**Kick-off: leg-support exoskeleton with tracking set**

Our start-up has promised trial sites a wearable leg support for people who squat and stand at work all day. We need units on users soon, and plan 50 a year. It serves both legs. It carries part of the wearer's weight in a squat, lets go for walking, and locks to make a seat. The left leg also carries optical targets, so that a laboratory can compare the exoskeleton's knee with the wearer's own.

**Targets**
- Squat support peaks at about 36 N m per knee, with a lower choice of about 28. It comes in by itself and stays out in walking, when knees swing at up to 350 degrees/s.
- Seated, each leg's seat carries 330 N. Offer at least two heights. Rising must always be possible, also with a flat battery.
- Knees bend to 105 degrees, ankles 30 each way.
- One size fits hip-to-knee lengths of 420 to 470 mm, knee-to-ankle 410 to 480 mm, and waists of 850 to 1,100 mm.
- It is worn over work trousers and the wearer's own safety shoes, with heels up to 85 mm wide.
- Complete mass is 7.3 kg, tracking set included.
- Any electrics run on 4.5 V from cells that every shop sells.
- Use is indoors, in dust and sweat. Fingers and clothing must stay out of the knees.
- Cameras need at least three reflective balls on each of four bodies: the exoskeleton's thigh and shank, and the wearer's thigh and shin. The laboratory's balls are 11 mm, on M3 or M4 studs; its straps are 25 mm webbing.

**Making**

This is a premium product, and early delivery matters more than the last saving. The maker is a small precision machine shop. The tooling budget covers jigs and simple forms, no production moulds for hard plastics. Two fitters do all the assembly, and must be able to service a unit with hand tools.

---

**1. Loads at the knee**

I put the seat 341 mm above the knee axis. A locked knee then bears 330 N × 0.341 m = 112 N m, three times the 36 N m of squat support. Support and seat are therefore two mechanisms side by side, each sized for its own load.

**2. A switched spring gives the support**

A motor that gives 36 N m while the knee straightens by 120 degrees in a second delivers 75 W. At 4.5 V that is 17 A per leg, which small cells can't supply. A gas spring stores the wearer's own descent and returns it on rising. I choose 1000 N with a 60 mm stroke, acting on a crank behind the knee. At 32 mm it gives 1000 × 0.032 = 32 N m; the gas pressure rises with compression, which should bring the peak to about 36 N m.

For the lower choice, the crank pin sits 3.5 mm off centre in two 20 mm discs. Half a turn changes the crank radius from 32 to 25 mm.

**3. Letting go for walking**

The spring's upper eye sits in a toothed slider. Left free, the slider rides about 55 mm up and down as the knee bends from 0 to 120 degrees, and the spring stays extended. For a squat, a 3 W solenoid swings a catch over one of nine teeth. The load then holds the catch in, so the solenoid needs only a pulse. When the wearer has risen, the load goes and a light spring lifts the catch out. A flat battery can't hold it in.

**4. The seat lock**

A lockable gas spring would have to carry 112 / 0.032 = 3.5 kN through the slider and its catch. I use a separate pawl instead. A stair of three teeth on the shank stops bending at 55, 75 or 95 degrees; rising is always free. At the highest seat the tooth bears about 22 mm from the knee axis: 112 / 0.022 = 5 kN. The pawl is a loop, so its two sides are pulled nearly straight. A hand-turned cam has four settings 45 degrees apart, one of them free.

The knee turns on a 10 mm hardened shaft, held on both sides. Its two steel-backed bushes see about 5000 / (2 × 10 × 6) = 42 MPa.

**5. A thigh that resists twist**

The seat pad's middle lies 96 mm inboard of the housing's middle plane, so sitting twists the thigh by 330 × 0.096 = 32 N m. An open channel is weak against that. The milled 7075 frame has floor, front wall and spine, and a 4 mm dowelled lid closes it to a box. The lid's windows leave a truss.

**6. Seat and shin cuff**

The seat arm is a rolled strip of 7075, 48 × 6 mm. At its screws the pad's lever is 83 mm: 27 N m on a section that two 5.5 mm holes reduce to 37 × 6, or 123 MPa against a yield of about 500. The cuff arm is 50 mm wide at its foot, where the shin bends it most, and tapers to 32.

The shin takes about 570 N at the highest seat, by estimate. On the cuff arm's lever of 64 mm that is 36 N m; its screw holes leave 41 × 6 mm, so it sees 148 MPa, or 371 in a hard sit-down. The foam liner presses on some 9,800 mm², which makes 58 kPa.

**7. Fit and free joints**

Hip, ankle and foot need freedom but no drive. Shoulder screws in plain bushes give hip flexion and abduction, ankle flexion and foot roll; a steel stem lets the foot swivel. Notched bars set thigh and shank in 10 mm steps. Their notches lean 19 degrees, square to the line from the latch's pin, so neither push nor pull works the tooth out. Friction clamps would depend on how hard the wearer tightens them.

A hard sit-down can bring 2.5 times the seated load. The shank bar at its longest setting, at about 230 MPa when seated, then sees 575. In 7075 it would yield at about 500, so it is titanium Ti-6Al-4V, which yields at about 830. The 8 mm stem sits nearer the ankle than the stirrup's dowels, so it bears less than their 19 N m: at most 378 MPa, or 945 in a hard sit-down. At the hole for its screw, 8.2 N m on as little as 14 mm³ makes 590, or 1,470. 42CrMo4 yields at 900 at best, so the stem is maraging steel, at about 1,900.

The belt is two polypropylene halves on a tapped back plate. Each half moves 30 mm in or out.

**8. Down to the floor**

A bent stainless stirrup goes under the wearer's shoe, so no special shoe is needed. A wing reaches forward under the shoe's edge, to keep the seated leg's thrust within the support. Two 5 mm dowels carry the moment between stirrup and foot block.

**9. Keeping the knee shut**

A rolled visor turns with the shank and closes the front. Behind, the gap changes too much for a rigid guard, so an elastic gaiter covers it. It is 155 mm long at rest and taut at every angle.

**10. Electrics without moving leads**

Each leg has three AAA cells, a board and a solenoid. The boards compare the thighs by radio: both forward is a squat, one forward a step. No lead crosses a joint. The assist button switches the supply, so it also stops any new support; a catch already under load lets go only when the wearer has risen. Four different plugs prevent swapped leads.

**11. Tracking**

Two aluminium plates are taped to the exoskeleton. Two printed frames are strapped to the wearer, because the difference between the two is what the laboratory measures. The thigh frame's lower strap also passes round the exoskeleton's housing, so tests must show how far that drags the frame along.

**Making**
- Frames, links and thigh bars: 7075, milled. Fifty sets don't repay forging or casting tools.
- Hip plates, ankle blocks and foot blocks: 6061, milled.
- Shank bars: titanium Ti-6Al-4V, milled, and anodised against galling.
- Catch, pawl, sector and slider: 42CrMo4, milled, hardened only where they bear.
- Shaft, discs and cam: turned from the same steel.
- Ankle stems: maraging steel, turned and milled, then aged; greased against sweat.
- Arms, stirrups, visors and flat plates: laser-cut, then rolled or bent where needed.
- Covers, shells and lock knobs: PA12, printed from powder without moulds.
- Tracking frames: PLA, printed from filament.
- Seat cushion: foam, pressed in a simple mould.
- Bought: gas springs, bushes, solenoids, switches, cells, buckles, dowels and screws.

**Assembly and service**
1. Press shaft and pins into the thigh frame; fit electrics and lock cam.
2. Build the shank with its spring, slider and crank, and lower it onto the shaft.
3. Add catch, pawl, thigh slide, latch, visor and gaiter.
4. Close the lid, clip the shaft, then fit knob, button, cover and battery hatch.
5. Add cuff, foot, seat and hip link; screw both legs to the belt.
6. Fit the tracking set last.

Two thumb screws free the cells. Set screws hold the spring's upper pin and the torque knob, so the spring changes without a press.

**Check**

| Target | Verdict |
|---|---|
| Support 36 / 28 N m | to be tested; 32 / 25 at the spring's rated force |
| Automatic support, free walking | to be tested; the firmware is still to be written |
| 330 N per seat | to be tested; the stresses above leave margin, the liner's pressure doesn't |
| Two heights or more | met: three |
| Rising always possible | met by the one-way teeth and self-releasing catch |
| Knee 105 degrees | met: 120 |
| Ankle 30 degrees each way | right met: 35; left met if the shin's tracking frame, which clears the foot at 420 mm, is strapped higher on shorter shanks: 420 − 400 = 20 mm at most, and 220 − 180 = 40 mm are free between it and the shin shell |
| Hip to knee; knee to ankle | met: 400 to 490; 400 to 500 mm |
| Waist | to be tested; about 770 to 1,230 mm |
| Heel 85 mm | met: 94 between the rivet heads, about 90 at the instep buckle |
| 7.3 kg | missed: about 8.6 kg by estimate; see the question at the end |
| 4.5 V, common cells | met: 3 AAA × 1.5 V = 4.5 V |
| Dust, sweat, fingers | to be tested |
| Three balls per body | met: 4, 4, 7 and 8 |
| Laboratory's studs and straps | met: M3 threads in the plates, M4 holes in the frames, 33 mm slots for the 25 mm webbing |
| Service with hand tools | to be tested |
| Premium cost | not costed |
| Early delivery; 50 a year with two fitters | not shown; hours per unit and suppliers' lead times must be worked out before we promise a date |

Weak spots remain, besides the open tests. The liner's pressure at the upper two seats suits short rests only; the lowest is meant for long sitting, but its pressure has yet to be calculated and tried on wearers. On the selector's dial an arc therefore joins the marks of the upper two, with a clock beside it. How many minutes they allow must be found on wearers before a unit goes to a trial site; the model doesn't have that limit yet. A liner large enough to cure the pressure has no room on the shin. A hard sit-down can load the legs 2.5 times as much. Seat and cuff arms and shank bar should bear that. The ankle stem stays below yield only without the notch effect of its threaded hole; that, its fatigue, and the knee lock at 5 × 2.5 = 12.5 kN must be worked out before release. Until tests say more, wearers must lower themselves gently.

Will you accept about 8.6 kg, or shall we take time to mill weight out?

design.py (build123d, millimetres) builds the pieces and their assembly, and ends with product, the parts list, where each made piece names the folder of its shop programs. Its other words: bodies: what moves as one, the first standing still; joins: how the copies of a body hold; joints: a tree, each at 0 in the pose drawn; stops: copies that meet at the end of a range; loops: pins that close a linkage; followers: pushed along until they touch; springs: their two ends; cables: drawn only; order: each copy with the way it comes from, and how far; show: about six seconds of the product at work; stands: false if it is held, hung or bolted down; mounted: what a wall, door or bench holds; slings: cloth or cord fast to two bodies; bends: pressed aside as the other moves; yearly: how many are made in a year; spec: the ratings, loads, sizes and flows of such a product; drives: what moves each axis. Part 1 of 4:

FILE: design.py
"""Leg-support exoskeleton: a pair of gas-sprung knees under one waist belt, with a knee-tracking set on the left leg.

Each link is drawn with X to the rear, Y up the link and Z outward, as for the left leg.
A locked knee bears 112 N m, which is 5 kN at the pawl; the spring gives 36 N m, or 28 at the low setting.
"""

import math
from contextlib import contextmanager
from functools import cache

from build123d import *


# ---------------------------------------------------------------- skeleton and pose
LEFT, RIGHT = 1, -1  # the right leg mirrors the left
HIP_SPAN = 400  # between the middle planes of the two knees
HIP_DROP = 30  # flexion axis to abduction axis
THIGH, THIGH_RANGE = 400, (370, 460)  # abduction axis to knee; hip to knee is 400 to 490, for wearers of 1.63 to 2 m
SHANK, SHANK_RANGE = 420, (400, 500)  # knee to ankle
ANKLE_DROP, ROLL_HEIGHT, ROLL_Z = 55, 30, -3  # ankle axis to roll axis, and that above the floor
HIP_RANGE, ABDUCTION_RANGE, KNEE_RANGE = (-30, 120), (-20, 45), (0, 120)
ANKLE_SWING, SWIVEL_SWING, ROLL_SWING = 35, 40, 15
HEADING, PELVIS_ROLL, KNEE = 15, 3.3, 8
FLEXION, ABDUCTION, TOE_OUT = {LEFT: -9, RIGHT: 5}, {LEFT: 4.8, RIGHT: -1.3}, {LEFT: 25, RIGHT: 0}
PLAY = 0.1  # on each side of what slides
LEAD = 0.3  # lead-in of a seat
BUSH_LEAD = 1  # takes the bend under a wrapped bush's flange, ISO 3547
PITCH = {2: 0.4, 3: 0.5, 4: 0.7, 5: 0.8, 6: 1, 8: 1.25}
CLEAR = {2: 2.4, 3: 3.4, 4: 4.5, 5: 5.5}
SLIP, GRIP = 0.05, 0.02  # a dowel's hole is so much over its size where it slips in, and under it where it is pressed

# ---------------------------------------------------------------- length slides
CHANNEL_W, CHANNEL_H = 16, 10
BAR_W, BAR_T = CHANNEL_W - 2 * PLAY, CHANNEL_H - 2 * PLAY
NOTCH_PITCH, NOTCH_DEPTH, NOTCH_W, NOTCH_LEAN, TOOTH_W = 10, 3, 4.6, 19, 4.1
GROOVE_W, GROOVE_DEPTH = 4.3, 2.5
LATCH_OFFSET, LATCH_ARM, LATCH_SWING, LATCH_HALF, LATCH_PIN = 9, 30, 7.5, 3.5, 4
SPRING_D, SPRING_WIRE, SPRING_L, SPRING_SINK = 5, 0.5, 13, 1.2  # latches, lock pawl and assist button
SEAT_W, SEAT_DROP, SEAT_CORNER = 9.2, 2.7, 2.2  # the notch that a spring stands in

# ---------------------------------------------------------------- thigh
BACK, FLOOR, RIM, LID_T = -16, -12.5, 12.5, 4
LID_TOP = RIM + LID_T
COVER_FACE, COVER_WALL, COVER_TOP, COVER_GAP, COVER_SINK = 21, 2, 316, 0.5, 1.7
GUARD_R, GUARD_T, GUARD_SKIRT, KNEE_FRONT, MOUTH_TOP = 46, 3, 12.5, -39, 76  # cover and frame enclose the crank's whole path
KNEE_NOSE, NOSE_Y, LIP_X, LIP_RAMP = -42, (8, 42), -23.5, 10  # the cover swells over the visor, and ends on it in a ramp
WINDOW_D, WINDOW_LEDGE, CAP_T = 30, 1, 3  # over the torque knob when the knee is straight
WALL, POST_R, BAY_CORNER, BOX_FOOT, BOX_TOP, CROSS_RIB = 2.5, 4.5, 3.2, 57, 208, 98  # floor, front wall, spine and lid make a shut box
NECK_TOP, NECK_BACK, NECK_STEP, NECK_FRONT, NECK_REAR = 368, -10, 314, -47.5, 8
NECK_LOW, NECK_HORN = 358, -33  # behind the latch the neck is cut down, and takes the knuckle of the shortest thigh
FRAME_TOP, BAY_TOP = 300, 287
THIGH_BAR_X, THIGH_BAR_Z = -12, RIM - CHANNEL_H / 2
THIGH_LATCH = (THIGH_BAR_X - CHANNEL_W / 2 - LATCH_OFFSET, 352)
THIGH_PIN = (THIGH_BAR_X, 319)
LATCH_PLATE_SCREWS = [(-43, 339), (-43, 362)]
LATCH_PLATE_T, LATCH_PLATE_W, LATCH_PLATE_FOOT = 1.5, 19, 333
LID_SCREWS = [(-2.5, 68), (-32, 94), (-43, 190), (3, 176), (-43, 266), (42, 232), (42.5, 279), (-43, 305), (2.2, 301), (2.2, 351)]
LID_PINS = [(-3.5, 41), (-32, BOX_FOOT), (-2.5, 94), (-43, 146), (3, BOX_TOP), (-43, 244)]  # they take the shear between lid and walls
LID_PIN = 5
COVER_HOLES, COVER_SLOTS = [(-16, 99), (-18, 16)], [(-31, 305), (18, 293.5)]
COVER_SCREWS, COVER_FLOAT = COVER_HOLES + COVER_SLOTS, 0.5  # the screws at the knee place the cover; the upper two float so far each way
SEAT_Y, SEAT_ARM_W, SEAT_ARM_T = 341, 48, 6
SEAT_ARM_SCREWS = [(x, SEAT_Y + y) for x in (-37, -12) for y in (-11, 11)]
SWITCH_AT, SWITCH_W, SWITCH_H, SWITCH_OUT, SWITCH_STEM, SWITCH_TRAVEL = (36, 290.7, 8.25), 8.5, 8.2, 12.5, 3.3, 2.5
BUTTON_X, BUTTON_FOOT, BUTTON_TIP = (NECK_REAR, 52), SWITCH_AT[1] + SWITCH_OUT + 0.2, 313
BUTTON_PIVOT, BUTTON_PIN, BUTTON_SWING, BUTTON_LUG = (14, 307.5), 4, 6.1, -4.8  # it rests against the neck and lands on the frame
BUTTON_SPRING_AT = (25.5, FRAME_TOP - SPRING_SINK)  # with it the button takes 3 N at its rear end and 7 midway
LAMP_AT, LAMP_D, LAMP_L, LENS_W, LENS_L = (8, 293), 3, 5.2, 4, 13  # across the front wall, and up it

# ---------------------------------------------------------------- knee mechanism
SHAFT_D, KNEE_BUSH_D, CHEEK_IN, CHEEK_OUT, HUB_R, LOBE_R = 10, 12, 5.3, 11.3, 20, 15
CRANK_R, CRANK_ANGLE, THROW, DISC_D, CRANK_PIN = 28.5, 32, 3.5, 20, 8
KNOB_R, KNOB_STOP_R, KNOB_STOP_PIN = 14.5, 13, 3
GAS_L, GAS_STROKE, GAS_ROD, GAS_TUBE, GAS_BODY, GAS_END, GAS_FORCE = 224, 60, 10, 22, 113, 24, 1000
SLIDER_X, TONGUE_W, TONGUE_Y, TONGUE_H = 24, 12, (-8, 24), 1.8
RACK_X, RACK_PITCH, RACK_TEETH, RACK_HALF, RACK_DEPTH, SLIDER_R, SLIDER_SCREW_Z = -13, 5.5, 9, 8, 3.2, 8, 9
CATCH_AT, CATCH_PIN, CATCH_SWING, CATCH_HALF, CATCH_TAIL, CATCH_NOSE, CATCH_END = (3.5, 256), 5, 8, 8, 16, 31, 26.5
CATCH_TIP = [(10.5, 0, 1.1), (10.5, 1.3), (6.8, 4.2, 2.2)]  # rounder than the rack's roots, so that its flank bears
CATCH_SPRING_D, CATCH_SPRING_WIRE, CATCH_SPRING_L = 4.5, 0.3, 14
SOLENOID_AT, SOLENOID_STROKE, SOLENOID_AXIS, SOLENOID_HOLES = (-10.5, 228), 4, 6.3, 10
PAWL_AT, PAWL_PIN, PAWL_HUB, PAWL_STEP, PAWL_LEDGE, PAWL_BAR, PAWL_WINDOW = (-21, 46), 6, 6.5, 4.25, 0.2, 4.6, 14
TAIL_L, TAIL_LEAN, TAIL_FACE, TAIL_HALF, PAWL_SEAT = 33, 9, 2.5, 4, (2.5, 15)
CAM_AT, CAM_R, CAM_STEP, CAM_JOURNAL, CAM_STOP_R, CAM_STOP_PIN, LOCK_KNOB_D = (-22.5, 74), 10, 45, 6, 6.5, 3, 24
LOCK_KNOB_FLOAT = 0.3  # the journal alone centres the knob; the pin that drives it floats so far in and out
DETENT_D, DETENT_L, DETENT_BALL, DETENT_STROKE, DETENT_GAP, DETENT_NOTCH, DETENT_Z = 8, 16, 4.5, 1.5, 0.2, 1, -8.3
LOCK_ANGLES, TOOTH_GAP = (55, 75, 95), 0.4  # each later tooth stands higher, so the selector picks one; its fourth setting is free
SECTOR_PINS, SECTOR_PIN = [(-6, 12), (-11, -38)], 6
STOP_D, STOP_PIN, STOP_Y, STOP_LEAD = 9, 5, -21, 1.5  # the sleeve cushions the last degrees before the knee is straight
STOP_BLOCK_Y, STOP_BLOCK_TOP = (-28.5, -14), -7.5  # the shank link's front edge then lands on this block of the frame
ANVIL_X, ANVIL_Y = (-9.5, 5.2), (31.5, 52)  # the crank's lobes land on this block of the frame at full bend: 4.2 kN, 40 MPa
VISOR_R, VISOR_T, VISOR_GAP, VISOR_START, VISOR_SWEEP = 39, 1.5, 0.8, -129, 123  # it turns with the shank, and keeps the knee's front shut
VISOR_FOOT, VISOR_SCREWS, VISOR_TONGUE, VISOR_SHOULDER = -64, (-50, -60), 14, (78, 84)  # its tongue passes through the pawl
PAWL_GATE, PAWL_GATE_Y, EDGE_THREAD = 16, (-31, -10), 5.5
PLUNGER_STOP, LEAD_WAY = (SOLENOID_AT[0] - 24.4, SOLENOID_AT[1]), BAY_TOP - 3.7
BOARD_AT, BOARD_SIZE, BOARD_CORNER, BOARD_T, BOARD_Z, BOARD_HOLES = (-20, 196), (34, 46), 2, 1.6, -7.5, [(0, -19), (0, 19)]
PLUGS = {"J1": (-9, -15), "J2": (-11.5, 12), "J3": (11, 12), "J4": (-11, 19)}  # battery, assist switch, solenoid, lamp
PLUG_SPANS = {"J1": 2, "J2": 3, "J3": 2.5, "J4": 1.5}  # first pin to last of JST PH-2, ZH-3, EH-2 and ZH-2: no two leads can be swapped
BATTERY_AT, BATTERY_SIZE, BATTERY_HOLES, CELL_PITCH = (-18.5, 142.5), (36, 52, 12), [(11.5, -12), (-11.5, 12)], 11.5
HATCH_T, HATCH_EAR_T, HATCH_EAR_W, HATCH_SCREWS, HATCH_SILL = 5, 1.5, 12, [(10, -33), (10, 33)], -10
GAITER_W, GAITER_T, GAITER_FREE = 24, 1, 155  # its elastic between the clamps, at rest: it is stretched by 10% at full bend, and by 75% when straight
GAITER_RIB, GAITER_TOP, GAITER_FOOT = (36.5, 41, 206, 230), 216, -59  # its clamps, on a rib of the frame and on the shank's edge
CLAMP_L, CLAMP_W, CLAMP_T, CLAMP_SCREWS = 22, 8, 1.5, (-7, 0)  # both screws go into the link, and none into its lid

# ---------------------------------------------------------------- shank, ankle, foot
LINK_END, LINK_HALF, LINK_FORK, LINK_CHANNEL, LINK_CHANNEL_H = -285, 16, -46, -104, 14
SHANK_BAR_Z, SHANK_BAR_T, SHANK_BAR_TOP, PADDLE_R, PADDLE_L = CHEEK_IN - LINK_CHANNEL_H / 2, LINK_CHANNEL_H - 2 * PLAY, -126, 10, 40
SHANK_LATCH = (CHANNEL_W / 2 + LATCH_OFFSET, -184)
SHANK_PIN = (0, -240)
SHANK_SCREWS = [(-14, -55), (11, -53), (-12, -124), (12, -124), (-12, -196), (30.5, -196), (-12, -277), (12, -277), (12, -236)]
SHOULDER, ROLL_PIN, ROLL_PIN_L, PIVOT_PIN = 12, 6, 30, 8  # ISO 7379 shoulder screws
LUG_R, LUG_IN, LUG_OUT, WAVE_WASHER = 8, 9.4, 15, 0.5
ANKLE_R, ANKLE_FACE, ANKLE_FOOT, ANKLE_END = 18, ROLL_Z + LUG_R, 7, -43
STEM_BORE, SLEEVE_L, SWIVEL_SCREW_Y, SWIVEL_FLAT = 26, 6, -29, 3  # the foot swivels on a stem in the ankle block
SOLE_T, FOOT_HALF, FOOT_OUT, FOOT_IN = 3, 19, 15, -23
STIRRUP_T, STIRRUP_W, STIRRUP_SPAN, STIRRUP_H, STIRRUP_RIVET, TREAD_T = 2, 28, 110, 48, 38, 2
WING_L, WING_UP, WING_IN = 66, (30, 10), (40, 14)  # under the shoe's edge, at root and tip: the seated leg's thrust meets the floor within it
STIRRUP_SCREWS = [(-5.5, 14), (5.5, 14)]  # across, and above the floor
STIRRUP_PINS, STIRRUP_PIN = [(-13, 14), (13, 14)], 5  # the seated leg's 19 N m passes through these dowels, 870 N on each
STIRRUP_EAR = [(28, -STIRRUP_W / 2), (20, -21), (9, -21), (7, -STIRRUP_W / 2)]  # round the rear dowel: up, and forward
WEB_T, INSTEP_T = 1.5, 2
INSTEP_ANGLE, INSTEP_REACH, HEEL_ANGLE, HEEL_REACH = 75, 105, 80, 70
INSTEP_LADDER = 58  # from the ladder strap's rivet to its buckle's screw
INSTEP_CORNER, INSTEP_RIBS, RIB_SWEEP = 32, (15, 45, 75), 24  # padded ribs round the strap's outer corner
LADDER_T, LADDER_W, LADDER_LIFT, LADDER_L, LADDER_EYE, LADDER_PITCH = 2.5, 20, 4, 90, 9, 5

# ---------------------------------------------------------------- cuff, seat, hip, belt
CUFF_Y, CUFF_TILT, CUFF_X, CUFF_R, CUFF_WRAP, CUFF_T = -82, 8, -13, 64, 155, 6
CUFF_W, CUFF_TIP_W, CUFF_TAPER, CUFF_FOOT, CUFF_CORNER = 50, 32, (35, 65), 17, 7  # the arm bears 570 N at the highest seat, with 125 MPa at its foot
CUFF_SCREWS, CUFF_THREAD = [(x, y) for x in (-6, 9) for y in (-16, 16)], 8
CALF_W, CALF_REAR, CALF_ANGLE, CALF_OUT = 50, 66, 305, 71  # the calf strap, and where round the shin it meets its ladder
CUFF_BUCKLE, CUFF_RIVET, CUFF_LADDER_L, CUFF_TEETH = 230, 14, 165, (25, 155)  # the ratchet sets the cuff to girths of 300 to 430
COLLAR_BORE, COLLAR_D, COLLAR_FLANGE, COLLAR_T = 4.3, 7, 12, 1
SHELL_T, SHELL_TOP, SHELL_FOOT, SHELL_HALF, SHELL_FLARE = 3, 33, -87, 82, 13
SHELL_SCREWS = [(180 + a, y) for a in (-42, 42) for y in (-9, 9)]  # round the shin, and up it; their heads are sunk in the shell
LINER_T, LINER_Y, LINER_HALF = 10, (-75, 29), 80  # firm foam over the whole shell
SEAT_AXIS, SEAT_WRAP, SLEEVE_T, SLEEVE_START = (66, -96), 106, 1, 80  # the arm's bend; the seats stay 28 apart on the narrowest belt
SEAT_HALF, SEAT_R, SEAT_T, CUSHION_T = 60, 100, 11.5, 8  # the shell is so thick where the arm bears it, and thins to its rim
SEAT_EDGE = 1  # the round on its rim, toward the thigh
SEAT_CROWNS = ((120, 24), (230, -37))  # radius and sweep of its face, above and below the arm's middle
SEAT_BACK = (((7, 34), (19, 44)), ((15.5, -77), (50, -136)))  # its back, above and below the arm: in from the arm, and up
SEAT_SCREWS, SEAT_GRIP, SEAT_WASHER = [(-10, 10), (10, 10)], 5.3, (15, 5.3, 1)  # round the bend, and up; from under the cushion into the arm
SEAT_SETTINGS = (0, 12.5, 25)  # forward, for a slimmer thigh
HIP_LINK_R, HIP_LINK_BELLY, HIP_LINK_TOP, CROTCH, HIP_GREASE = 22, 10, 44, 8.5, (0, 12)
HIP_BOSS_R, HIP_STOP_R, HIP_STOP_PIN = 16.5, 11.5, 6
TAG_AT, TAG_W, TAG_L, TAG_T = (0, 33), 9, 19, 1.5
THICK_WASHER = 2
HIP_PLATE_BACK, HIP_PLATE_T, HIP_PLATE_TOP = -30, 5, 150  # the seat arm of the shortest thigh swings past it
HIP_PLATE_SCREWS = [(x, y) for x in (-12, 12) for y in (80, 140)]
BELT_Y, BELT_W, BELT_T, BELT_PAD_T, BELT_FRONT, BELT_REAR = 110, 90, 2, 10, -135, 130
BELT_CORNER, BELT_BOW, BELT_BOW_R, BELT_BOW_X, BELT_LAP = 64, 40, 100, -35, 25  # each half: its rear corner, and its front bow with the strap's lap
BELT_STEP, BELT_STEPS, BACK_SCREW_Z, BACK_ROWS = 10, 3, 45, (-30, 30)  # each half sets 30 in or out on the back plate: girth 770 to 1230
PAD_TAPE_W, PAD_TAPE_T = 25, 1  # sewn along the band, on which no glue holds
BELT_EDGE = 14  # from a collar to the band's end; a leg that hangs from the open belt puts 80 N on each
BACK_PLATE_L, BACK_RAIL, BACK_PLATE_T, HIP_SETTINGS = 164, 12, 3, (-12, 0, 12)  # the hip plates set fore and aft
STUD_AT = (46, 50)  # a bright rivet in the hip pad
HIP_STRAP_AT, HIP_STRAP_L, HIP_STRAP_HANG, SLIDE_AT = (70, 26), 70, -111, 20  # the harness's strap end on the hip pad, with its slide
BELT_HALF = HIP_SPAN / 2 + THIGH_BAR_Z + HIP_PLATE_BACK
BUCKLE_BAR, BUCKLE_SLOT, BUCKLE_H, BUCKLE_JOINT, HIP_PAD_T = 34, 4.6, 10, 12, 5

# ---------------------------------------------------------------- tracking set
PLATE_W, PLATE_L, PLATE_T, TAPE_T = 88.9, 152.4, 1.5, 1
THIGH_PLATE_AT, SHANK_PLATE_AT = (-3, 213), (-3, -154)
THIGH_MARKERS, THIGH_PLATE_SCREWS, THIGH_SPARE = [(-32, 66), (32, 66), (0, 0), (0, -68)], [(-32, -57), (32, -57), (0, 68)], [(-32, 0), (32, 0)]
SHANK_MARKERS, SHANK_PLATE_SCREWS, SHANK_SPARE = [(0, 66), (0, 0), (-25, 0), (0, -68)], [(-32, -57), (32, -57)], [(32, 0)]
MARKER_D = 11
BLOCK_L, BLOCK_H, BLOCK_W, BLOCK_SPACING = 57, 50.8, 38.1, 114.3
BLOCK_HOLES, BLOCK_SIDE_HOLE, BLOCK_POST, STRAP_SLOT = (12, 37), 13, 6, 33
PRINT_T, PRINT_PLATE_W, HOLE_PITCH, ROW_PITCH, DIAMETER_BAR_W, LENGTH_BAR_W = 6, 50.8, 19.05, 12.7, 30, 20
THIGH_BAR_L, SHIN_BAR_L, THIGH_WIDTH, SHIN_WIDTH, RECESS_W, RECESS_DEPTH = 178, 128, 140, 128, 10, 2
THIGH_PLATE_HOLES, SHIN_PLATE_HOLES = [(2, -1), (2, 2), (0, -1), (0, 1)], [(2, -2), (2, 2), (1, 0.5), (0, -1)]  # row, and pitches from the middle
LENGTH_BAR_MARKERS = (0, 25)
STRAP_W, STRAP_T, KNEE_STRAP_TILT = 25, 1.2, 12
THIGH_FRAME_AT, THIGH_FRAME_TILT = (-83, 39, -26), 13  # the middle of its upper outer edge
SHIN_FRAME_AT, SHIN_FRAME_TURN = (-50, -296, -7), (-2, 10, -8)  # it is strapped on clear of the instep, and higher up on a shorter shank
TAPE_W, TAPE_L, TAPE_SPACING = 9, 120, 22


# ---------------------------------------------------------------- helpers
def turned(point, degrees, about=(0, 0)):
    """A point turned about the origin, then shifted to about."""
    c, s = math.cos(math.radians(degrees)), math.sin(math.radians(degrees))
    return (about[0] + point[0] * c - point[1] * s, about[1] + point[0] * s + point[1] * c, *point[2:])


def polar(radius, degrees):
    return turned((radius, 0), degrees)


def shifted(points, by, way=1):
    return [(by[0] + way * p[0], by[1] + p[1], *p[2:]) for p in points]


def corner(before, at, after):
    """Start, middle and end of the arc that rounds the corner at (x, y, radius), and the angle that it turns by."""
    p, radius = Vector(at[:2]), at[2] if len(at) > 2 else 0
    a, b = (Vector(before[:2]) - p).normalized(), (Vector(after[:2]) - p).normalized()
    half = math.radians(a.get_angle(b)) / 2
    turn = math.copysign(180 - a.get_angle(b), b.cross(a).Z)
    return p + a * radius / math.tan(half), p + (a + b).normalized() * radius * (1 / math.sin(half) - 1), p + b * radius / math.tan(half), turn


def closed(arcs):
    """The face inside a ring of arcs (start, middle, end) and the lines between them."""
    edges = []
    for (start, middle, end), following in zip(arcs, arcs[1:] + arcs[:1]):
        if (end - start).length > 1e-6:
            edges.append(Edge.make_three_point_arc(start, middle, end))
        if (following[0] - end).length > 1e-6:
            edges.append(Edge.make_line(end, following[0]))
    face = Face(Wire(edges))
    return face if face.normal_at().Z > 0 else -face


def outline(*corners):
    """A polygon through corners (x, y) or (x, y, radius)."""
    return closed([corner(corners[k - 1], c, corners[(k + 1) % len(corners)])[:3] for k, c in enumerate(corners)])


def pad(x0, x1, y0, y1, radius=0):
    return outline((x0, y0, radius), (x1, y0, radius), (x1, y1, radius), (x0, y1, radius))


def disc(at, radius):
    return Face(Wire.make_circle(radius, Plane(origin=(*at, 0))))


def tangent(a, b):
    """The way, in degrees, that the line from circle a to circle b looks out to its right."""
    (x0, y0, r0), (x1, y1, r1) = a, b
    return math.degrees(math.atan2(y1 - y0, x1 - x0) - math.asin((r1 - r0) / math.hypot(x1 - x0, y1 - y0))) - 90


def bow(centre, radius, start, end):
    """The corner (x, y, radius) at which a path runs round centre, from one angle to the other."""
    return turned((radius / math.cos(math.radians(end - start) / 2), 0, radius), (start + end) / 2, centre)


def wrapped(*circles):
    """The outline that runs anticlockwise round circles (x, y, radius); it passes inside those of negative radius."""
    ways = [tangent(a, b) for a, b in zip(circles, circles[1:] + circles[:1])]
    arcs = []
    for k, (x, y, r) in enumerate(circles):
        sweep = math.copysign((math.copysign(1, r) * (ways[k] - ways[k - 1])) % 360, r)
        arcs.append(tuple(Vector(turned((r, 0), ways[k - 1] + f * sweep, (x, y))) for f in (0, 0.5, 1)))
    return closed(arcs)


def slot(a, b, width):
    return wrapped((*a, width / 2), (*b, width / 2))


def ribbon(path, thickness):
    """The edge view of a strip that follows path, its middle line, with corners (x, y, radius)."""
    sides = []
    for way in (1, -1):
        side = []
        for k, p in enumerate(path):
            ahead = (Vector(path[k + 1][:2]) - Vector(p[:2]) if k == 0 else Vector(p[:2]) - Vector(path[k - 1][:2])).normalized()
            start, middle, end, turn = corner(path[k - 1], p, path[k + 1]) if 0 < k < len(path) - 1 else (*[Vector(p[:2])] * 3, 0)
            side.append(tuple(q + ahead.rotate(Axis.Z, 90 + f * turn) * way * thickness / 2 for q, f in ((start, 0), (middle, 0.5), (end, 1)))[::way])
        sides += side[::way]
    return closed(sides)


def arc_strip(centre, radius, start, end, thickness):
    arcs = [[Vector(turned((radius + way * thickness / 2, 0), a, centre)) for a in (start, (start + end) / 2, end)][::way] for way in (1, -1)]
    return closed([tuple(arc) for arc in arcs])


def slab(face, z0, z1, mode=Mode.ADD, plane=Plane.XY):
    extrude(plane.offset(z0).location * face, amount=z1 - z0, dir=plane.z_dir, mode=mode)


def cut(face, z0, z1, plane=Plane.XY):
    slab(face, z0, z1, Mode.SUBTRACT, plane)


def spun(*profile):
    """A solid of revolution about Z through (radius, z)."""
    return Solid.revolve(Plane.XZ.location * outline(*profile), 360, Axis.Z)


def over(z, points):
    return [Pos(*p[:2], z) for p in points]


def under(z, points):
    return [Pos(*p[:2], z) * Rot(180, 0, 0) for p in points]


def facing(origin, way):
    return Plane(origin, z_dir=way).location


def holes(places, d, depth, lead=0, far_lead=0, recess=None, blind_thread=False, blind_ream=False):
    """Holes into the faces at places: with lead-ins, a counterbore (d, depth), or the drill's depth below a thread or a reamed seat."""
    r = d / 2
    mouth = [(recess[0] / 2, 0), (recess[0] / 2, -recess[1]), (r, -recess[1])] if recess else [(r + lead, 0), (r, -lead)] if lead else [(r, 0)]
    foot = [(r, far_lead - depth), (r + far_lead, -depth)] if far_lead else [(r, -depth)]
    if blind_thread:
        foot += [(r - PITCH[d] / 2, -depth), (r - PITCH[d] / 2, -depth - 3 * PITCH[d])]
    if blind_ream:
        foot += [(pilot(d) / 2, -depth), (pilot(d) / 2, -depth - 1)]
    with Locations(*places):
        add(spun((0, 0), *mouth, *foot, (0, foot[-1][1])), mode=Mode.SUBTRACT)


def slots(places, d, depth, reach, lead):
    """Short slots into the faces at places, to reach (x, y) on each side, with a lead-in or countersink all round."""
    ends = (-reach[0], -reach[1]), reach
    with BuildPart(mode=Mode.PRIVATE) as opening:
        slab(slot(*ends, d), lead - depth, 0)
        extrude(slot(*ends, d), amount=lead, taper=-45)
    with Locations(*[place * Pos(0, 0, -lead) for place in places]):
        add(opening.part, mode=Mode.SUBTRACT)


def pilot(d):
    """The drill that goes before a reamer."""
    return round((d - (0.2 if d < 9 else 0.3)) * 20) / 20


def mirrored(part):
    with BuildPart() as other:
        add(part)
        mirror(about=Plane.XY, mode=Mode.REPLACE)
    return other.part


END_VIEW = Plane((0, 0, 0), x_dir=(0, 0, 1), z_dir=(-1, 0, 0))  # sketches of (z, y)
PLAN_VIEW = Plane((0, 0, 0), x_dir=(1, 0, 0), z_dir=(0, -1, 0))  # sketches of (x, z)


def along(path, leg, distance, across=0, lift=0):
    """A place on a strip's straight number leg: X along the strip, Z out of it toward the left of its path."""
    a, b = Vector(path[leg][0], 0, path[leg][1]), Vector(path[leg + 1][0], 0, path[leg + 1][1])
    way = (b - a).normalized()
    return Plane((a if distance >= 0 else b) + way * distance, x_dir=way, z_dir=way.cross(Vector(0, 1, 0))).location * Pos(0, across, lift)


def radial(centre, radius, spots):
    """Places at (angle, y) on a strip's bend, with Z outward."""
    return [Pos(centre[0], y, centre[1]) * Rot(0, 90 - angle, 0) * Pos(0, 0, radius) for angle, y in spots]


def strip(spec):
    """A strap, band or arm: spec gives its path in (x, z), its thickness and width, holes (leg, distance, across, d) and slots (the same, and a length)."""
    with BuildPart() as part:
        slab(ribbon(spec["path"], spec["t"]), -spec["w"] / 2, spec["w"] / 2, plane=PLAN_VIEW)
        for leg, distance, across, d in spec.get("holes", []):
            holes([along(spec["path"], leg, distance, across, spec["t"] / 2)], d, spec["t"])
        for leg, distance, across, d, length in spec.get("slots", []):
            cut(slot((0, 0), (length, 0), d), -spec["t"] / 2 - 1, spec["t"] / 2 + 1, Plane(along(spec["path"], leg, distance, across)))
    return part.part


# ---------------------------------------------------------------- sizes that follow from the others
CRANK_AT = polar(CRANK_R, CRANK_ANGLE - 90)
KNOB_STOP = turned((0, -KNOB_STOP_R), CRANK_ANGLE - 90, CRANK_AT)
CRANK_BENT = turned(CRANK_AT, KNEE_RANGE[1])
STOP_AT = turned((-HUB_R - STOP_D / 2, STOP_Y), STOP_LEAD)
LINK_HEEL = (LINK_HALF + 10, -54, -10)  # the hollow under the crank's lobe
LOCK_FREE = len(LOCK_ANGLES)  # the settings are counted from the highest seat
PAWL_SWING, CAM_SWING = LOCK_FREE * PAWL_STEP, LOCK_FREE * CAM_STEP
PAWL_SPRING_AT = turned(PAWL_SEAT, -PAWL_SWING, PAWL_AT)
DETENT_AT, SPINE_X = (CAM_AT[0] + CAM_R + DETENT_GAP, CAM_AT[1]), (LID_SCREWS[0][0] - 4, LID_SCREWS[0][0] + 4)
FRAME_R, FRAME_FRONT, FRAME_NOSE = GUARD_R - COVER_WALL - COVER_GAP, KNEE_FRONT + COVER_WALL + COVER_GAP, KNEE_NOSE + COVER_WALL + COVER_GAP
CATCH_SPRING_AT = (CATCH_AT[0] - 3 + SPRING_SINK, CATCH_AT[1] + CATCH_TAIL)
LATCH_SPRING_AT = (SPRING_SINK - LATCH_HALF, -LATCH_ARM)
SOLENOID_SCREWS = shifted([(-SOLENOID_HOLES / 2, 0), (SOLENOID_HOLES / 2, 0)], SOLENOID_AT)
CUFF_HOLES = [turned(p, CUFF_TILT, (0, CUFF_Y)) for p in CUFF_SCREWS]
EDGE_SCREWS = [(-HUB_R, y, 0) for y in VISOR_SCREWS] + [(LINK_HALF, GAITER_FOOT, z) for z in CLAMP_SCREWS]  # of visor and gaiter, in the shank's edges


def crank_pin(knee):
    return polar(CRANK_R + THROW, CRANK_ANGLE - 90 + knee)


def slider_y(knee):
    x, y = crank_pin(knee)
    return y + math.sqrt(GAS_L**2 - (SLIDER_X - x) ** 2)


SLIDER_TRAVEL = (slider_y(KNEE_RANGE[1]) - GAS_STROKE, slider_y(KNEE_RANGE[1]))
GUIDE = slot((SLIDER_X, SLIDER_TRAVEL[0] + TONGUE_Y[0] + TONGUE_W / 2), (SLIDER_X, SLIDER_TRAVEL[1] + TONGUE_Y[1] - TONGUE_W / 2), TONGUE_W + 2 * PLAY)


# ---------------------------------------------------------------- thigh
def latch_room(at, way, floor, top):
    """The pocket of a length latch, with the window for its tooth and the seat of its spring."""
    wall = turned((-LATCH_HALF, -LATCH_ARM - 4), -LATCH_SWING)[0]
    room = [(6, 40, 2.2), (6, 3.5 - LATCH_ARM), (13, 3.5 - LATCH_ARM), (13, -6.5 - LATCH_ARM), (wall, -6.5 - LATCH_ARM, 2.2), (wall, 7, 5), (-22, 40)]
    cut(outline(*shifted(room, at, way)), floor, top)
    x0, x1 = sorted((at[0] + way * (LATCH_SPRING_AT[0] - SPRING_L), at[0]))
    cut(pad(x0, x1, at[1] - LATCH_ARM - SEAT_W / 2, at[1] - LATCH_ARM + SEAT_W / 2, SEAT_CORNER), floor + CHANNEL_H / 2 - SEAT_DROP, top)


def spring_seat(at, angle, length):
    """The notch round a spring that runs from at, that way."""
    return Pos(*at) * Rot(0, 0, angle) * pad(0, length, -SEAT_W / 2, SEAT_W / 2, SEAT_CORNER)


def bay(room, floor, *islands):
    """A pocket of the thigh frame, round the posts of the lid, with the cutter's radius in its corners."""
    with BuildSketch(Plane.XY.offset(floor), mode=Mode.PRIVATE) as plan:
        add(room)
        add([*islands, *[disc(p, POST_R) for p in LID_PINS + LID_SCREWS[1:]]], mode=Mode.SUBTRACT)
        offset(amount=-BAY_CORNER)
        offset(amount=BAY_CORNER)
    extrude(plan.sketch, amount=RIM - floor, dir=(0, 0, 1), mode=Mode.SUBTRACT)


def hatch_plan(gap):
    """The battery hatch, and its two ears."""
    x, y = BATTERY_SIZE[0] / 2 + 1 - gap, BATTERY_SIZE[1] / 2 + 1 - gap
    return pad(-x, x, -y, y, BAY_CORNER - gap), slot(*HATCH_SCREWS, HATCH_EAR_W - 2 * gap)


@cache
def make_thigh_frame_left():
    channel, front, waist, (spine, spine_rear) = RIM - CHANNEL_H, NECK_FRONT + WALL, FRAME_FRONT + WALL, SPINE_X
    (x0, x1), (y0, y1) = ANVIL_X, ANVIL_Y
    anvil = outline((x0, y0, 2), (x1, y0), (x1, y1 - 9, 3), (spine_rear, y1), (spine, y1), (x0, y1 - 7, 3)) - Rot(0, 0, KNEE_RANGE[1]) * link_outline()
    with BuildPart() as frame:
        slab(outline((NECK_FRONT, NECK_TOP, 2), (NECK_FRONT, 135, 58), (FRAME_FRONT, 98, 62), (FRAME_FRONT, NOSE_Y[1], 62), (FRAME_NOSE, NOSE_Y[0], 58),
                     (FRAME_NOSE, -FRAME_R, -FRAME_NOSE), (FRAME_R, -FRAME_R, FRAME_R), (FRAME_R, 175, 300), (48.5, FRAME_TOP, 3), (NECK_REAR, FRAME_TOP, 5),
                     (NECK_REAR, NECK_LOW, 2), (NECK_HORN, NECK_LOW, BAY_CORNER), (NECK_HORN, NECK_TOP, 2)), BACK, RIM)
        slab(outline((0, FRAME_TOP - 5), (26, FRAME_TOP - 5), (26, FRAME_TOP), (20, FRAME_TOP, 3.2), (20, NECK_STEP - 1, 5), (NECK_REAR, NECK_STEP - 1, 3.2),
                     (NECK_REAR, NECK_STEP + 5), (0, NECK_STEP + 5)), BACK, BUTTON_LUG)  # lug for the button's pivot
        # One bay runs from the lock round the knee, up behind the spine and down to the board; the cells have a shallower one
        bay(outline((-60, -60), (60, -60), (60, 230), (43, 230), (45.4, BAY_TOP), (-22.5, BAY_TOP), (-22.5, 309), (front, 309), (front, 182), (spine_rear, 182),
                    (spine_rear, BOX_TOP), (spine_rear + WALL, BOX_TOP), (spine_rear + WALL, CROSS_RIB - 4), (spine_rear, CROSS_RIB - 16, 20), (spine_rear, y1 - 3),
                    (spine, y1 - 3), (spine, CROSS_RIB - WALL), (waist, CROSS_RIB - WALL), (waist, BOX_FOOT), (-60, BOX_FOOT)), FLOOR,
            anvil, pad(*GAITER_RIB, 2))
        bay(outline((waist - 0.6, CROSS_RIB), (spine_rear, CROSS_RIB), (spine_rear, 200), (front, 200), (front, 135.4, 55.5)), HATCH_SILL)
        slab(pad(-18, -9, 265, 279, 2), FLOOR, SEAT_DROP - 0.5)  # seat of the catch's spring
        slab(disc(PLUNGER_STOP, 2.5), FLOOR, FLOOR + 9)
        low, high = ((-HUB_R - 1, y, 1) for y in STOP_BLOCK_Y)
        slab(wrapped(low, high, (*STOP_AT, STOP_D / 2)), FLOOR, STOP_BLOCK_TOP)  # the straight knee's hard stop, under the sleeve
        for p in shifted(BOARD_HOLES, BOARD_AT):
            slab(disc(p, 3.5), FLOOR, BOARD_Z)
        opening, ears = (Pos(*BATTERY_AT) * face for face in hatch_plan(0))
        cut(opening, BACK, HATCH_SILL)
        cut(ears, BACK, BACK + HATCH_EAR_T)
        cut(outline((8, 168, 8), (8, 56, 8), (20, 16, 20), (20, -20, 20), (-12, -20, 4), (-12, -38, 4), (FRAME_R - 3, -41, 39), (FRAME_R - 3, 168, 8)),
            BACK + 2, FLOOR)  # the floor is thin where it is only a guard
        cut(GUIDE, FLOOR - TONGUE_H - 0.2, FLOOR)
        cut(slot((-36, LEAD_WAY), (30, LEAD_WAY), 7), BACK + 1.5, FLOOR)  # the switch's lead is bedded here in silicone, clear of slider and catch
        cut(pad(THIGH_BAR_X - CHANNEL_W / 2, THIGH_BAR_X + CHANNEL_W / 2, BAY_TOP - 5, NECK_TOP + 5), channel, RIM)
        latch_room(THIGH_LATCH, 1, channel, RIM)
        cut(spring_seat(PAWL_SPRING_AT, -PAWL_SWING, SPRING_L), -SEAT_DROP, RIM)
        cut(spring_seat(CATCH_SPRING_AT, 180, CATCH_SPRING_L), -SEAT_DROP, RIM)
        x, y, z = SWITCH_AT
        cut(spring_seat((BUTTON_SPRING_AT[0], BUTTON_SPRING_AT[1] + SPRING_L), -90, SPRING_L), z - SEAT_DROP, RIM)
        for half, y0, y1 in ((3.1, BAY_TOP - 3, y + 3), (6.5, y, y + 4.5), (SWITCH_W / 2 + PLAY, y, FRAME_TOP + 5)):  # the switch sits on two ledges
            cut(pad(x - half, x + half, y0, y1, 2.2), z - SWITCH_W / 2, RIM)
        cut(pad(-60, 20, NECK_STEP, NECK_TOP + 5), BACK, NECK_BACK)  # land for the seat arm
        for x0, x1, top in ((6, 42, FRAME_TOP), (-19.5, 2.5, NECK_STEP)):  # lightening
            cut(pad(x0, x1, BAY_TOP + WALL, top - WALL, BAY_CORNER), BACK, -3)
        cut(pad(THIGH_BAR_X + CHANNEL_W / 2 + WALL, NECK_REAR - WALL, NECK_STEP + WALL, 346, BAY_CORNER), NECK_BACK + 4, RIM)
        holes(over(RIM, LID_SCREWS), 4, 8, blind_thread=True)
        holes(over(RIM, LATCH_PLATE_SCREWS), 3, 6, blind_thread=True)
        holes(over(BOARD_Z, shifted(BOARD_HOLES, BOARD_AT)), 3, BOARD_Z - BACK)
        holes(over(HATCH_SILL, shifted(HATCH_SCREWS, BATTERY_AT)), 3, HATCH_SILL - BACK)
        for places, d in (([(0, 0)], SHAFT_D), ([CATCH_AT], CATCH_PIN - GRIP), ([PAWL_AT], PAWL_PIN - GRIP), ([CAM_AT], CAM_JOURNAL)):
            holes(over(FLOOR, places), d, FLOOR - BACK, LEAD, LEAD * (d == SHAFT_D))
        holes(over(STOP_BLOCK_TOP, [STOP_AT]), STOP_PIN - GRIP, STOP_BLOCK_TOP - BACK, LEAD)
        holes(over(channel, [THIGH_LATCH, THIGH_PIN]), LATCH_PIN - GRIP, channel - NECK_BACK, LEAD)
        holes(over(RIM, LID_PINS), LID_PIN - GRIP, RIM - BACK, LEAD)
        holes(over(BUTTON_LUG, [BUTTON_PIVOT]), BUTTON_PIN - GRIP, BUTTON_LUG - BACK, LEAD)
        holes(under(NECK_BACK, SEAT_ARM_SCREWS), 5, 8.3, blind_thread=True)
        holes(under(BACK, SOLENOID_SCREWS), CLEAR[2], FLOOR - BACK)
        holes([facing((spine_rear, DETENT_AT[1], DETENT_Z), (1, 0, 0))], DETENT_D, spine_rear - spine)
        holes([facing((NECK_FRONT, *LAMP_AT[::-1]), (-1, 0, 0))], LAMP_D + PLAY, WALL)
        holes([facing((GAITER_RIB[1], GAITER_TOP, z), (1, 0, 0)) for z in CLAMP_SCREWS], 3, GAITER_RIB[1] - GAITER_RIB[0])
    return frame.part


def make_thigh_frame_right():
    return mirrored(make_thigh_frame_left())


def make_thigh_lid():
    ledge = (NECK_FRONT + LATCH_PLATE_W + 0.3, LATCH_PLATE_FOOT - 0.3)
    windows = [((-28, 106), (-5, 106), (-36, 149)), ((-3, 113), (-3, 170), (-41, 166)), ((-36, 176), (-3, 179), (-3, 203), (-36, 231)),
               ((-3, 211), (10, 218), (10, 245), (-37, 240)), ((-36, 247), (-5, 252), (-5, 290), (-36, 294))]
    with BuildPart() as lid:
        with BuildSketch():
            add(wrapped((FRAME_FRONT + 5, 70, 5), (FRAME_FRONT + 8, -5, 8), (*STOP_AT, 7), (0, 0, 12.5), (*CRANK_BENT, -KNOB_R - 1.4), (-2, 43, 6), (-1, 70, 5)))
            add(outline((FRAME_FRONT, 60), (4, 60), (4, 160, 20), (20, 178, 20), (36, 178, 8), (46, 226, 20), (48.3, FRAME_TOP - 1, 3), (NECK_REAR, FRAME_TOP - 1, 5),
                        (NECK_REAR, NECK_LOW, 2), (ledge[0], NECK_LOW, 1), (*ledge, 3.2), (NECK_FRONT, ledge[1], 1), (NECK_FRONT, 135, 58), (FRAME_FRONT, 98, 62)))
            add([GUIDE, *[outline(*[(*p, BAY_CORNER) for p in window]) for window in windows]], mode=Mode.SUBTRACT)
            SlotArc(Edge.make_circle(CAM_STOP_R, Plane((*CAM_AT, 0)), 0.8, CAM_SWING - 0.8), CAM_STOP_PIN + 2 * PLAY, mode=Mode.SUBTRACT)  # the selector's stops
        extrude(amount=LID_T / 2, both=True)
        for places, d in (([(0, 0)], SHAFT_D), ([STOP_AT], STOP_PIN + SLIP), (LID_PINS, LID_PIN + SLIP), ([CATCH_AT], CATCH_PIN + SLIP), ([PAWL_AT], PAWL_PIN + SLIP),
                          ([CAM_AT], CAM_JOURNAL)):
            holes(over(LID_T / 2, places), d, LID_T, LEAD, LEAD)
        holes(over(LID_T / 2, LID_SCREWS), CLEAR[4], LID_T)
        holes(over(LID_T / 2, COVER_SCREWS), 3, LID_T)
    return lid.part


def make_battery_hatch():  # it comes out with the cells on it
    plug, ears = hatch_plan(0.3)
    with BuildPart() as hatch:
        slab(plug, BACK, BACK + HATCH_T)
        slab(ears, BACK, BACK + HATCH_EAR_T)
        holes(under(BACK, HATCH_SCREWS), CLEAR[3], HATCH_EAR_T)
        holes(under(BACK, BATTERY_HOLES), 4, HATCH_T)  # for M3 heat-set inserts
    return hatch.part


def make_latch_plate():
    with BuildPart() as plate:
        slab(pad(NECK_FRONT, NECK_FRONT + LATCH_PLATE_W, LATCH_PLATE_FOOT, NECK_TOP, 3), -LATCH_PLATE_T / 2, LATCH_PLATE_T / 2)
        holes(over(LATCH_PLATE_T / 2, LATCH_PLATE_SCREWS), CLEAR[3], LATCH_PLATE_T)
    return plate.part


def cover_outline(inset):
    i, r = inset, GUARD_R - inset
    return outline((-50 + i, COVER_TOP - i, 5 - i), (-50 + i, 135 + 0.15 * i, 60 - i), (KNEE_FRONT + i, 98 + 0.15 * i, 60 + i), (KNEE_FRONT + i, NOSE_Y[1], 60 + i),
                   (KNEE_NOSE + i, NOSE_Y[0], 60 - i), (KNEE_NOSE + i, -r, -KNEE_NOSE - i), (r, -r, r), (r, 175, 300), (52 - i, COVER_TOP - i, 5 - i))


def lens_outline(gap):
    return slot((0, (LENS_W - LENS_L) / 2), (0, (LENS_L - LENS_W) / 2), LENS_W + 2 * gap)


@cache
def make_thigh_cover_left():
    inside, sweep = COVER_FACE - COVER_WALL, VISOR_R + VISOR_GAP
    lip = (LIP_X, -math.sqrt(sweep**2 - LIP_X**2) - 1)
    with BuildPart() as cover:
        slab(cover_outline(0), BACK, COVER_FACE)
        fillet(cover.faces().sort_by(Axis.Z)[-1].edges(), 2.5)
        cut(cover_outline(COVER_WALL), BACK, inside)
        slab((cover_outline(COVER_WALL / 2) & pad(-60, LIP_X + 1, -60, -12)) - disc((0, 0), sweep), FLOOR + COVER_GAP, inside)  # the lip that wipes the visor
        cut(outline(turned((-40, 0), -LIP_RAMP, lip), (-60, -60), (60, -60), (60, MOUTH_TOP), (GUARD_R - 1.5, MOUTH_TOP, 0.6), (GUARD_R - 3, MOUTH_TOP + 6),
                    (LIP_X, MOUTH_TOP), lip), BACK, GUARD_SKIRT)  # the shank's swing, and a finger's room at its end
        slab(cover_outline(COVER_WALL) & pad(-60, 60, -60, 58), COVER_FACE - GUARD_T, inside)
        slab(disc((0, 0), 12) - disc((0, 0), 9), LID_TOP, inside)  # the guard bears on the lid round the shaft's clip
        cut(pad(NECK_FRONT - 0.5, NECK_REAR + 0.5, FRAME_TOP, COVER_TOP + 1), BACK, inside)  # the neck
        pressed = [turned((x, y - drop), -BUTTON_SWING, BUTTON_PIVOT) for (x, y), drop in zip(button_profile(1.2)[1:4], (1.5, 0.6, 0.6))]
        cut(outline((pressed[0][0], COVER_TOP + 1), *pressed, (pressed[2][0] + 1, COVER_TOP + 1)), BACK, COVER_FACE)  # open to the back, so that the cover lifts off past the button
        cut(disc((0, 0), SHAFT_D / 2 + 0.5), LID_TOP, SHAFT_TIP + 0.3)  # room for the knee shaft's end
        for p in COVER_SCREWS:
            slab(disc(p, 4.5), LID_TOP, inside)
        slab(slot(*shifted([(-13, 17), (13, 17)], BATTERY_AT), COVER_WALL), BACK + HATCH_T + BATTERY_SIZE[2] + 0.3, inside)  # keeps the cells in
        holes(over(COVER_FACE, COVER_HOLES), CLEAR[3], COVER_FACE - LID_TOP, COVER_SINK)
        slots(over(COVER_FACE, COVER_SLOTS), CLEAR[3], COVER_FACE - LID_TOP, (0, COVER_FLOAT), COVER_SINK)
        holes(over(COVER_FACE, [CAM_AT]), LOCK_KNOB_D + 1, COVER_WALL)
        mark = LOCK_KNOB_D / 2 + 2.5  # the selector's dial: a dot for free, and the higher the seat, the longer its tick
        cut(disc((CAM_AT[0] + mark + 1.5, CAM_AT[1]), 2), COVER_FACE - 0.6, COVER_FACE)
        for k in range(1, LOCK_FREE + 1):
            cut(slot(*[turned((r, 0), k * CAM_STEP, CAM_AT) for r in (mark, mark + 1.3 * k)], 1.2), COVER_FACE - 0.6, COVER_FACE)
        clock = turned((mark + 7, 0), (LOCK_FREE - 0.5) * CAM_STEP, CAM_AT)  # an arc and a clock: the upper two seats are for short rests
        hands = outline(*shifted([(-0.5, -0.5), (1.6, -0.5), (1.6, 0.5), (0.5, 0.5), (0.5, 2.1), (-0.5, 2.1)], clock))
        for face in (arc_strip(CAM_AT, mark + 0.8, (LOCK_FREE - 1) * CAM_STEP, LOCK_FREE * CAM_STEP, 1.2), disc(clock, 4) - disc(clock, 3), hands):
            cut(face, COVER_FACE - 0.6, COVER_FACE)
        holes(over(COVER_FACE, [CRANK_AT]), WINDOW_D - 2 * WINDOW_LEDGE, GUARD_T, recess=(WINDOW_D, GUARD_T - WINDOW_LEDGE))
        cut(Pos(*LAMP_AT) * lens_outline(PLAY), -NECK_FRONT, 60, END_VIEW)
    return cover.part


def make_thigh_cover_right():
    return mirrored(make_thigh_cover_left())


def make_lamp_lens():
    with BuildPart() as lens:
        slab(lens_outline(0), 0, COVER_WALL)
    return lens.part


def make_knob_cap():  # it is squeezed into the window, and picked out to set the torque
    with BuildPart() as cap:
        slab(disc((0, 0), WINDOW_D / 2 + 0.2), 0, CAP_T)
    return cap.part

def gaiter_path():
    """In the thigh's (x, y): from the rib down inside the cover, and over the crank's lobes to the shank's edge."""
    t = GAITER_T / 2
    rib, lobe, flank = (GAITER_RIB[1] + t, GAITER_RIB[2]), turned(CRANK_AT, KNEE), tangent(LINK_HEEL, (*CRANK_AT, LOBE_R))
    return [(rib[0], GAITER_TOP + CLAMP_W), (*rib, 30), bow(lobe, LOBE_R + t, tangent((*lobe, LOBE_R + t), (*rib, 0)), flank + KNEE),
            turned(bow(LINK_HEEL, -LINK_HEEL[2] - t, 180 + flank, 180), KNEE), turned((LINK_HALF + t, GAITER_FOOT - CLAMP_W), KNEE)]


GAITER = dict(t=GAITER_T, w=GAITER_W, path=gaiter_path(),
              holes=sorted({(*end, side * z, CLEAR[3]) for end in ((0, CLAMP_W), (3, -CLAMP_W)) for z in CLAMP_SCREWS for side in (LEFT, RIGHT)}))


def make_knee_gaiter():
    """Shuts the mouth behind the knee. It is taut at every angle, and draws back into the housing as the knee bends."""
    return strip(GAITER)


def make_gaiter_clamp():
    with BuildPart() as clamp:
        with BuildSketch():
            RectangleRounded(CLAMP_L, CLAMP_W, 2)
        extrude(amount=CLAMP_T)
        holes(over(CLAMP_T, [(-z, 0) for z in CLAMP_SCREWS]), CLEAR[3], CLAMP_T)
    return clamp.part


def visor_path():
    """In the shank's (x, y): up its front edge, and round the knee's axis."""
    r, x, end = VISOR_R - VISOR_T / 2, -HUB_R - VISOR_T / 2, VISOR_START - VISOR_SWEEP
    knee = (r - x * math.cos(math.radians(VISOR_START))) / math.sin(math.radians(VISOR_START))
    return [(x, VISOR_FOOT), (x, knee, 1.5 * VISOR_T), bow((0, 0), r, VISOR_START, end), polar(r, end)]


VISOR = dict(t=VISOR_T, w=2 * CHEEK_OUT, path=visor_path(), holes=[(0, y - VISOR_FOOT, 0, CLEAR[3]) for y in VISOR_SCREWS])


def narrow(centre, radius, angles, widths):
    """Tapers a strip between the first two angles of its bend, and keeps it narrow up to the third."""
    start, end, tip = angles
    run = radius * math.sin(math.radians(end - start) / 2)
    for way in (1, -1):
        wide, slim = (way * w / 2 for w in widths)
        cut(outline((run, wide), (-run, slim), (-1.2 * run, slim), (-1.2 * run, wide)), -12, 12, Plane(radial(centre, radius, [((start + end) / 2, 0)])[0]))
        cut(arc_strip(centre, radius, end, tip, 12), *sorted((wide, slim)), PLAN_VIEW)


def make_knee_visor():
    with BuildPart() as visor:
        add(strip(VISOR))
        narrow((0, 0), VISOR_R - VISOR_T / 2, [VISOR_START - a for a in (*VISOR_SHOULDER, VISOR_SWEEP)], (VISOR["w"], VISOR_TONGUE))
    return visor.part


def button_profile(gap=0):
    """The assist button's wedge, from its pivot."""
    x0, x1 = BUTTON_X[0] - gap, BUTTON_X[1] + gap
    corners = [(x0, COVER_TOP), (x0, BUTTON_TIP), (SWITCH_AT[0] - 4, BUTTON_FOOT), (x1, BUTTON_FOOT), (x1, COVER_TOP)]
    return [(x - BUTTON_PIVOT[0], y - BUTTON_PIVOT[1]) for x, y in corners]


def make_assist_button():
    half = COVER_FACE - SWITCH_AT[2]
    with BuildPart() as button:
        slab(outline(*button_profile()), -half, half)
        fillet(button.edges().group_by(Axis.Y)[-1], 1)
        hub = half - COVER_WALL - 0.3  # the cover's face keeps it on its pin
        slab(wrapped((0, 0, 4.6), (12, 2.5, 3), (-1.5, 5, 3)), -hub, hub)
        holes([facing((BUTTON_SPRING_AT[0] - BUTTON_PIVOT[0], BUTTON_SPRING_AT[1] - BUTTON_PIVOT[1], 0), (0, -1, 0))], SPRING_D + 1, SPRING_L)
        holes(over(hub, [(0, 0)]), BUTTON_PIN + 0.3, 2 * hub, LEAD, LEAD)
    return button.part


def flanks(root, width, tip_radius, root_radii=(0, 0)):
    """A notch or tooth, from the bar's edge. Both flanks lie square to the line from the latch's pin, so neither a push nor a pull works it out."""
    slope = math.tan(math.radians(NOTCH_LEAN))
    corners = (root, -1, root_radii[0]), (NOTCH_DEPTH, -1, tip_radius), (NOTCH_DEPTH, 1, tip_radius), (root, 1, root_radii[1])
    return [(x, side * width / 2 + slope * (x - NOTCH_DEPTH / 2), radius) for x, side, radius in corners]


def notches(edge, way, heights, thickness=BAR_T):
    for y in heights:
        cut(outline(*shifted(flanks(-2, NOTCH_W, 1.3), (edge, y), way)), -thickness / 2, thickness / 2)


def grooves(y0, y1, thickness=BAR_T):
    for way in (1, -1):
        cut(slot((0, y0), (0, y1), GROOVE_W), *sorted((way * (thickness / 2 - GROOVE_DEPTH), way * thickness / 2)))


def settings(length, limits):
    return range(limits[0] - length, limits[1] - length + 1, NOTCH_PITCH)


def make_thigh_slide():
    """Origin on the abduction axis. The knuckle's two ears are that axis's stops."""
    ear = 11
    lean = math.degrees(math.acos(CROTCH / ear))
    outer, inner = polar(ear, 90 - lean - ABDUCTION_RANGE[1]), polar(ear, 90 + lean - ABDUCTION_RANGE[0])
    steps, pin = settings(THIGH, THIGH_RANGE), THIGH_PIN[1] - THIGH
    end = pin - steps[-1] - 9
    with BuildPart() as bar:
        slab(wrapped((outer[0] - 0.4, outer[1], 0.4), (0, 0, LUG_R), (inner[0] + 0.35, inner[1] - 0.2, 0.4), (-BAR_T / 2 - 8, -11.5, -8),
                     (0.5 - BAR_T / 2, end + 0.5, 0.5), (BAR_T / 2 - 0.5, end + 0.5, 0.5), (BAR_T / 2 + 8, -11.5, -8)), -BAR_W / 2, BAR_W / 2, plane=END_VIEW)
        for way in (1, -1):
            notches(-way * BAR_W / 2, way, [THIGH_LATCH[1] - LATCH_ARM - THIGH - step for step in steps])
        grooves(pin - steps[-1], pin - steps[0])
        holes([facing((BAR_W / 2, 0, 0), (1, 0, 0))], ROLL_PIN + 2, BAR_W, LEAD, LEAD)
    return bar.part


def make_length_latch():
    h, edge, y = LATCH_HALF, LATCH_OFFSET + PLAY, -LATCH_ARM
    tooth = shifted(flanks(h - edge, TOOTH_W, 1.3, (1, 2.2)), (edge, y))
    with BuildPart() as latch:
        slab(outline((-h, y - 4), *tooth, (h, -9, 6), (5.7, 0, 6), (-4.6, 12, 10), (-11, 31, 2.5), (-17, 28, 2.5), (-5, 6, 6), (-5.3, -2, 6),
                     (-h, -9, 6)), -BAR_T / 2, BAR_T / 2)
        holes(over(BAR_T / 2, [(0, 0)]), LATCH_PIN + PLAY, BAR_T, LEAD, LEAD)
        holes([facing((-h, y, 0), (-1, 0, 0))], SPRING_D + 0.8, SPRING_SINK)
    return latch.part


# ---------------------------------------------------------------- knee mechanism
# Turned profiles are (radius, z) from end to end; a groove is its radius and its two flanks.
SHAFT_JOURNAL, SHAFT_SEAT, SHAFT_TIP = SHAFT_D / 2 - 0.015, SHAFT_D / 2 + 0.015, LID_TOP + 3.1
KNEE_SHAFT = [(SHAFT_JOURNAL - 0.5, SHAFT_TIP), (SHAFT_JOURNAL, SHAFT_TIP - 0.5), (SHAFT_JOURNAL, FLOOR + PLAY), (SHAFT_SEAT, FLOOR), (SHAFT_SEAT, BACK),
              (7.5, BACK), (7.5, BACK - 1.5)]
CLIP_GROOVE = (4, LID_TOP + PLAY, LID_TOP + PLAY + 1.05)  # DIN 6799-8
CAM_END, CAM_FLATS, CAM_THREAD, CAM_STOP_DEPTH = COVER_FACE + 2, -TAIL_HALF - 0.5, 5.5, 6.5
KNOB_FOOT, KNOB_FLOOR, KNOB_GRIP = LID_TOP + 0.5, CAM_END + 2, COVER_FACE + 8
JOURNAL_R, DISC_R = CAM_JOURNAL / 2 - 0.025, DISC_D / 2 - 0.025
LOCK_CAM = [(JOURNAL_R - LEAD, CAM_END), (JOURNAL_R, CAM_END - LEAD), (JOURNAL_R, RIM - PLAY), (CAM_R, RIM - PLAY), (CAM_R, FLOOR + PLAY),
            (JOURNAL_R, FLOOR + PLAY), (JOURNAL_R, BACK + LEAD), (JOURNAL_R - LEAD, BACK)]
KNOB_LOW, KNOB_SEAT, KNOB_TOP, KNOB_BAR = CHEEK_IN + PLAY, CHEEK_OUT + PLAY, CHEEK_OUT + PLAY + 5, 11
KNOB_SCREW_Z = (KNOB_SEAT + KNOB_TOP) / 2
TORQUE_KNOB = [(DISC_R - LEAD, KNOB_LOW), (DISC_R, KNOB_LOW + LEAD), (DISC_R, KNOB_SEAT), (KNOB_R, KNOB_SEAT), (KNOB_R, KNOB_TOP)]
RING_GROOVE = (8.7, KNOB_LOW + 2, KNOB_LOW + 4)  # O-ring 17 x 1.5
CRANK_DISC = [(DISC_R - LEAD, -KNOB_LOW), (DISC_R, -KNOB_LOW - LEAD), (DISC_R, 1.4 - CHEEK_OUT), (11.5, 1.4 - CHEEK_OUT), (11.5, PLAY - CHEEK_OUT)]
CRANK_PIN_R, CRANK_PIN_FLAT = CRANK_PIN / 2 + 0.005, 3.2  # 8 m6; the flat lies so far from the axis
CRANK_PIN_SHAPE = [(CRANK_PIN_R - LEAD, PLAY - CHEEK_OUT), (CRANK_PIN_R, 1 - CHEEK_OUT), (CRANK_PIN_R, KNOB_TOP - LEAD), (CRANK_PIN_R - LEAD, KNOB_TOP)]


def revolved(profile):
    return spun((0, profile[0][1]), *profile, (0, profile[-1][1]))


def groove(radius, z0, z1):
    add(spun((radius, z0), (radius + 2, z0), (radius + 2, z1), (radius, z1)), mode=Mode.SUBTRACT)


def make_knee_shaft():
    with BuildPart() as shaft:
        add(revolved(KNEE_SHAFT))
        groove(*CLIP_GROOVE)
    return shaft.part
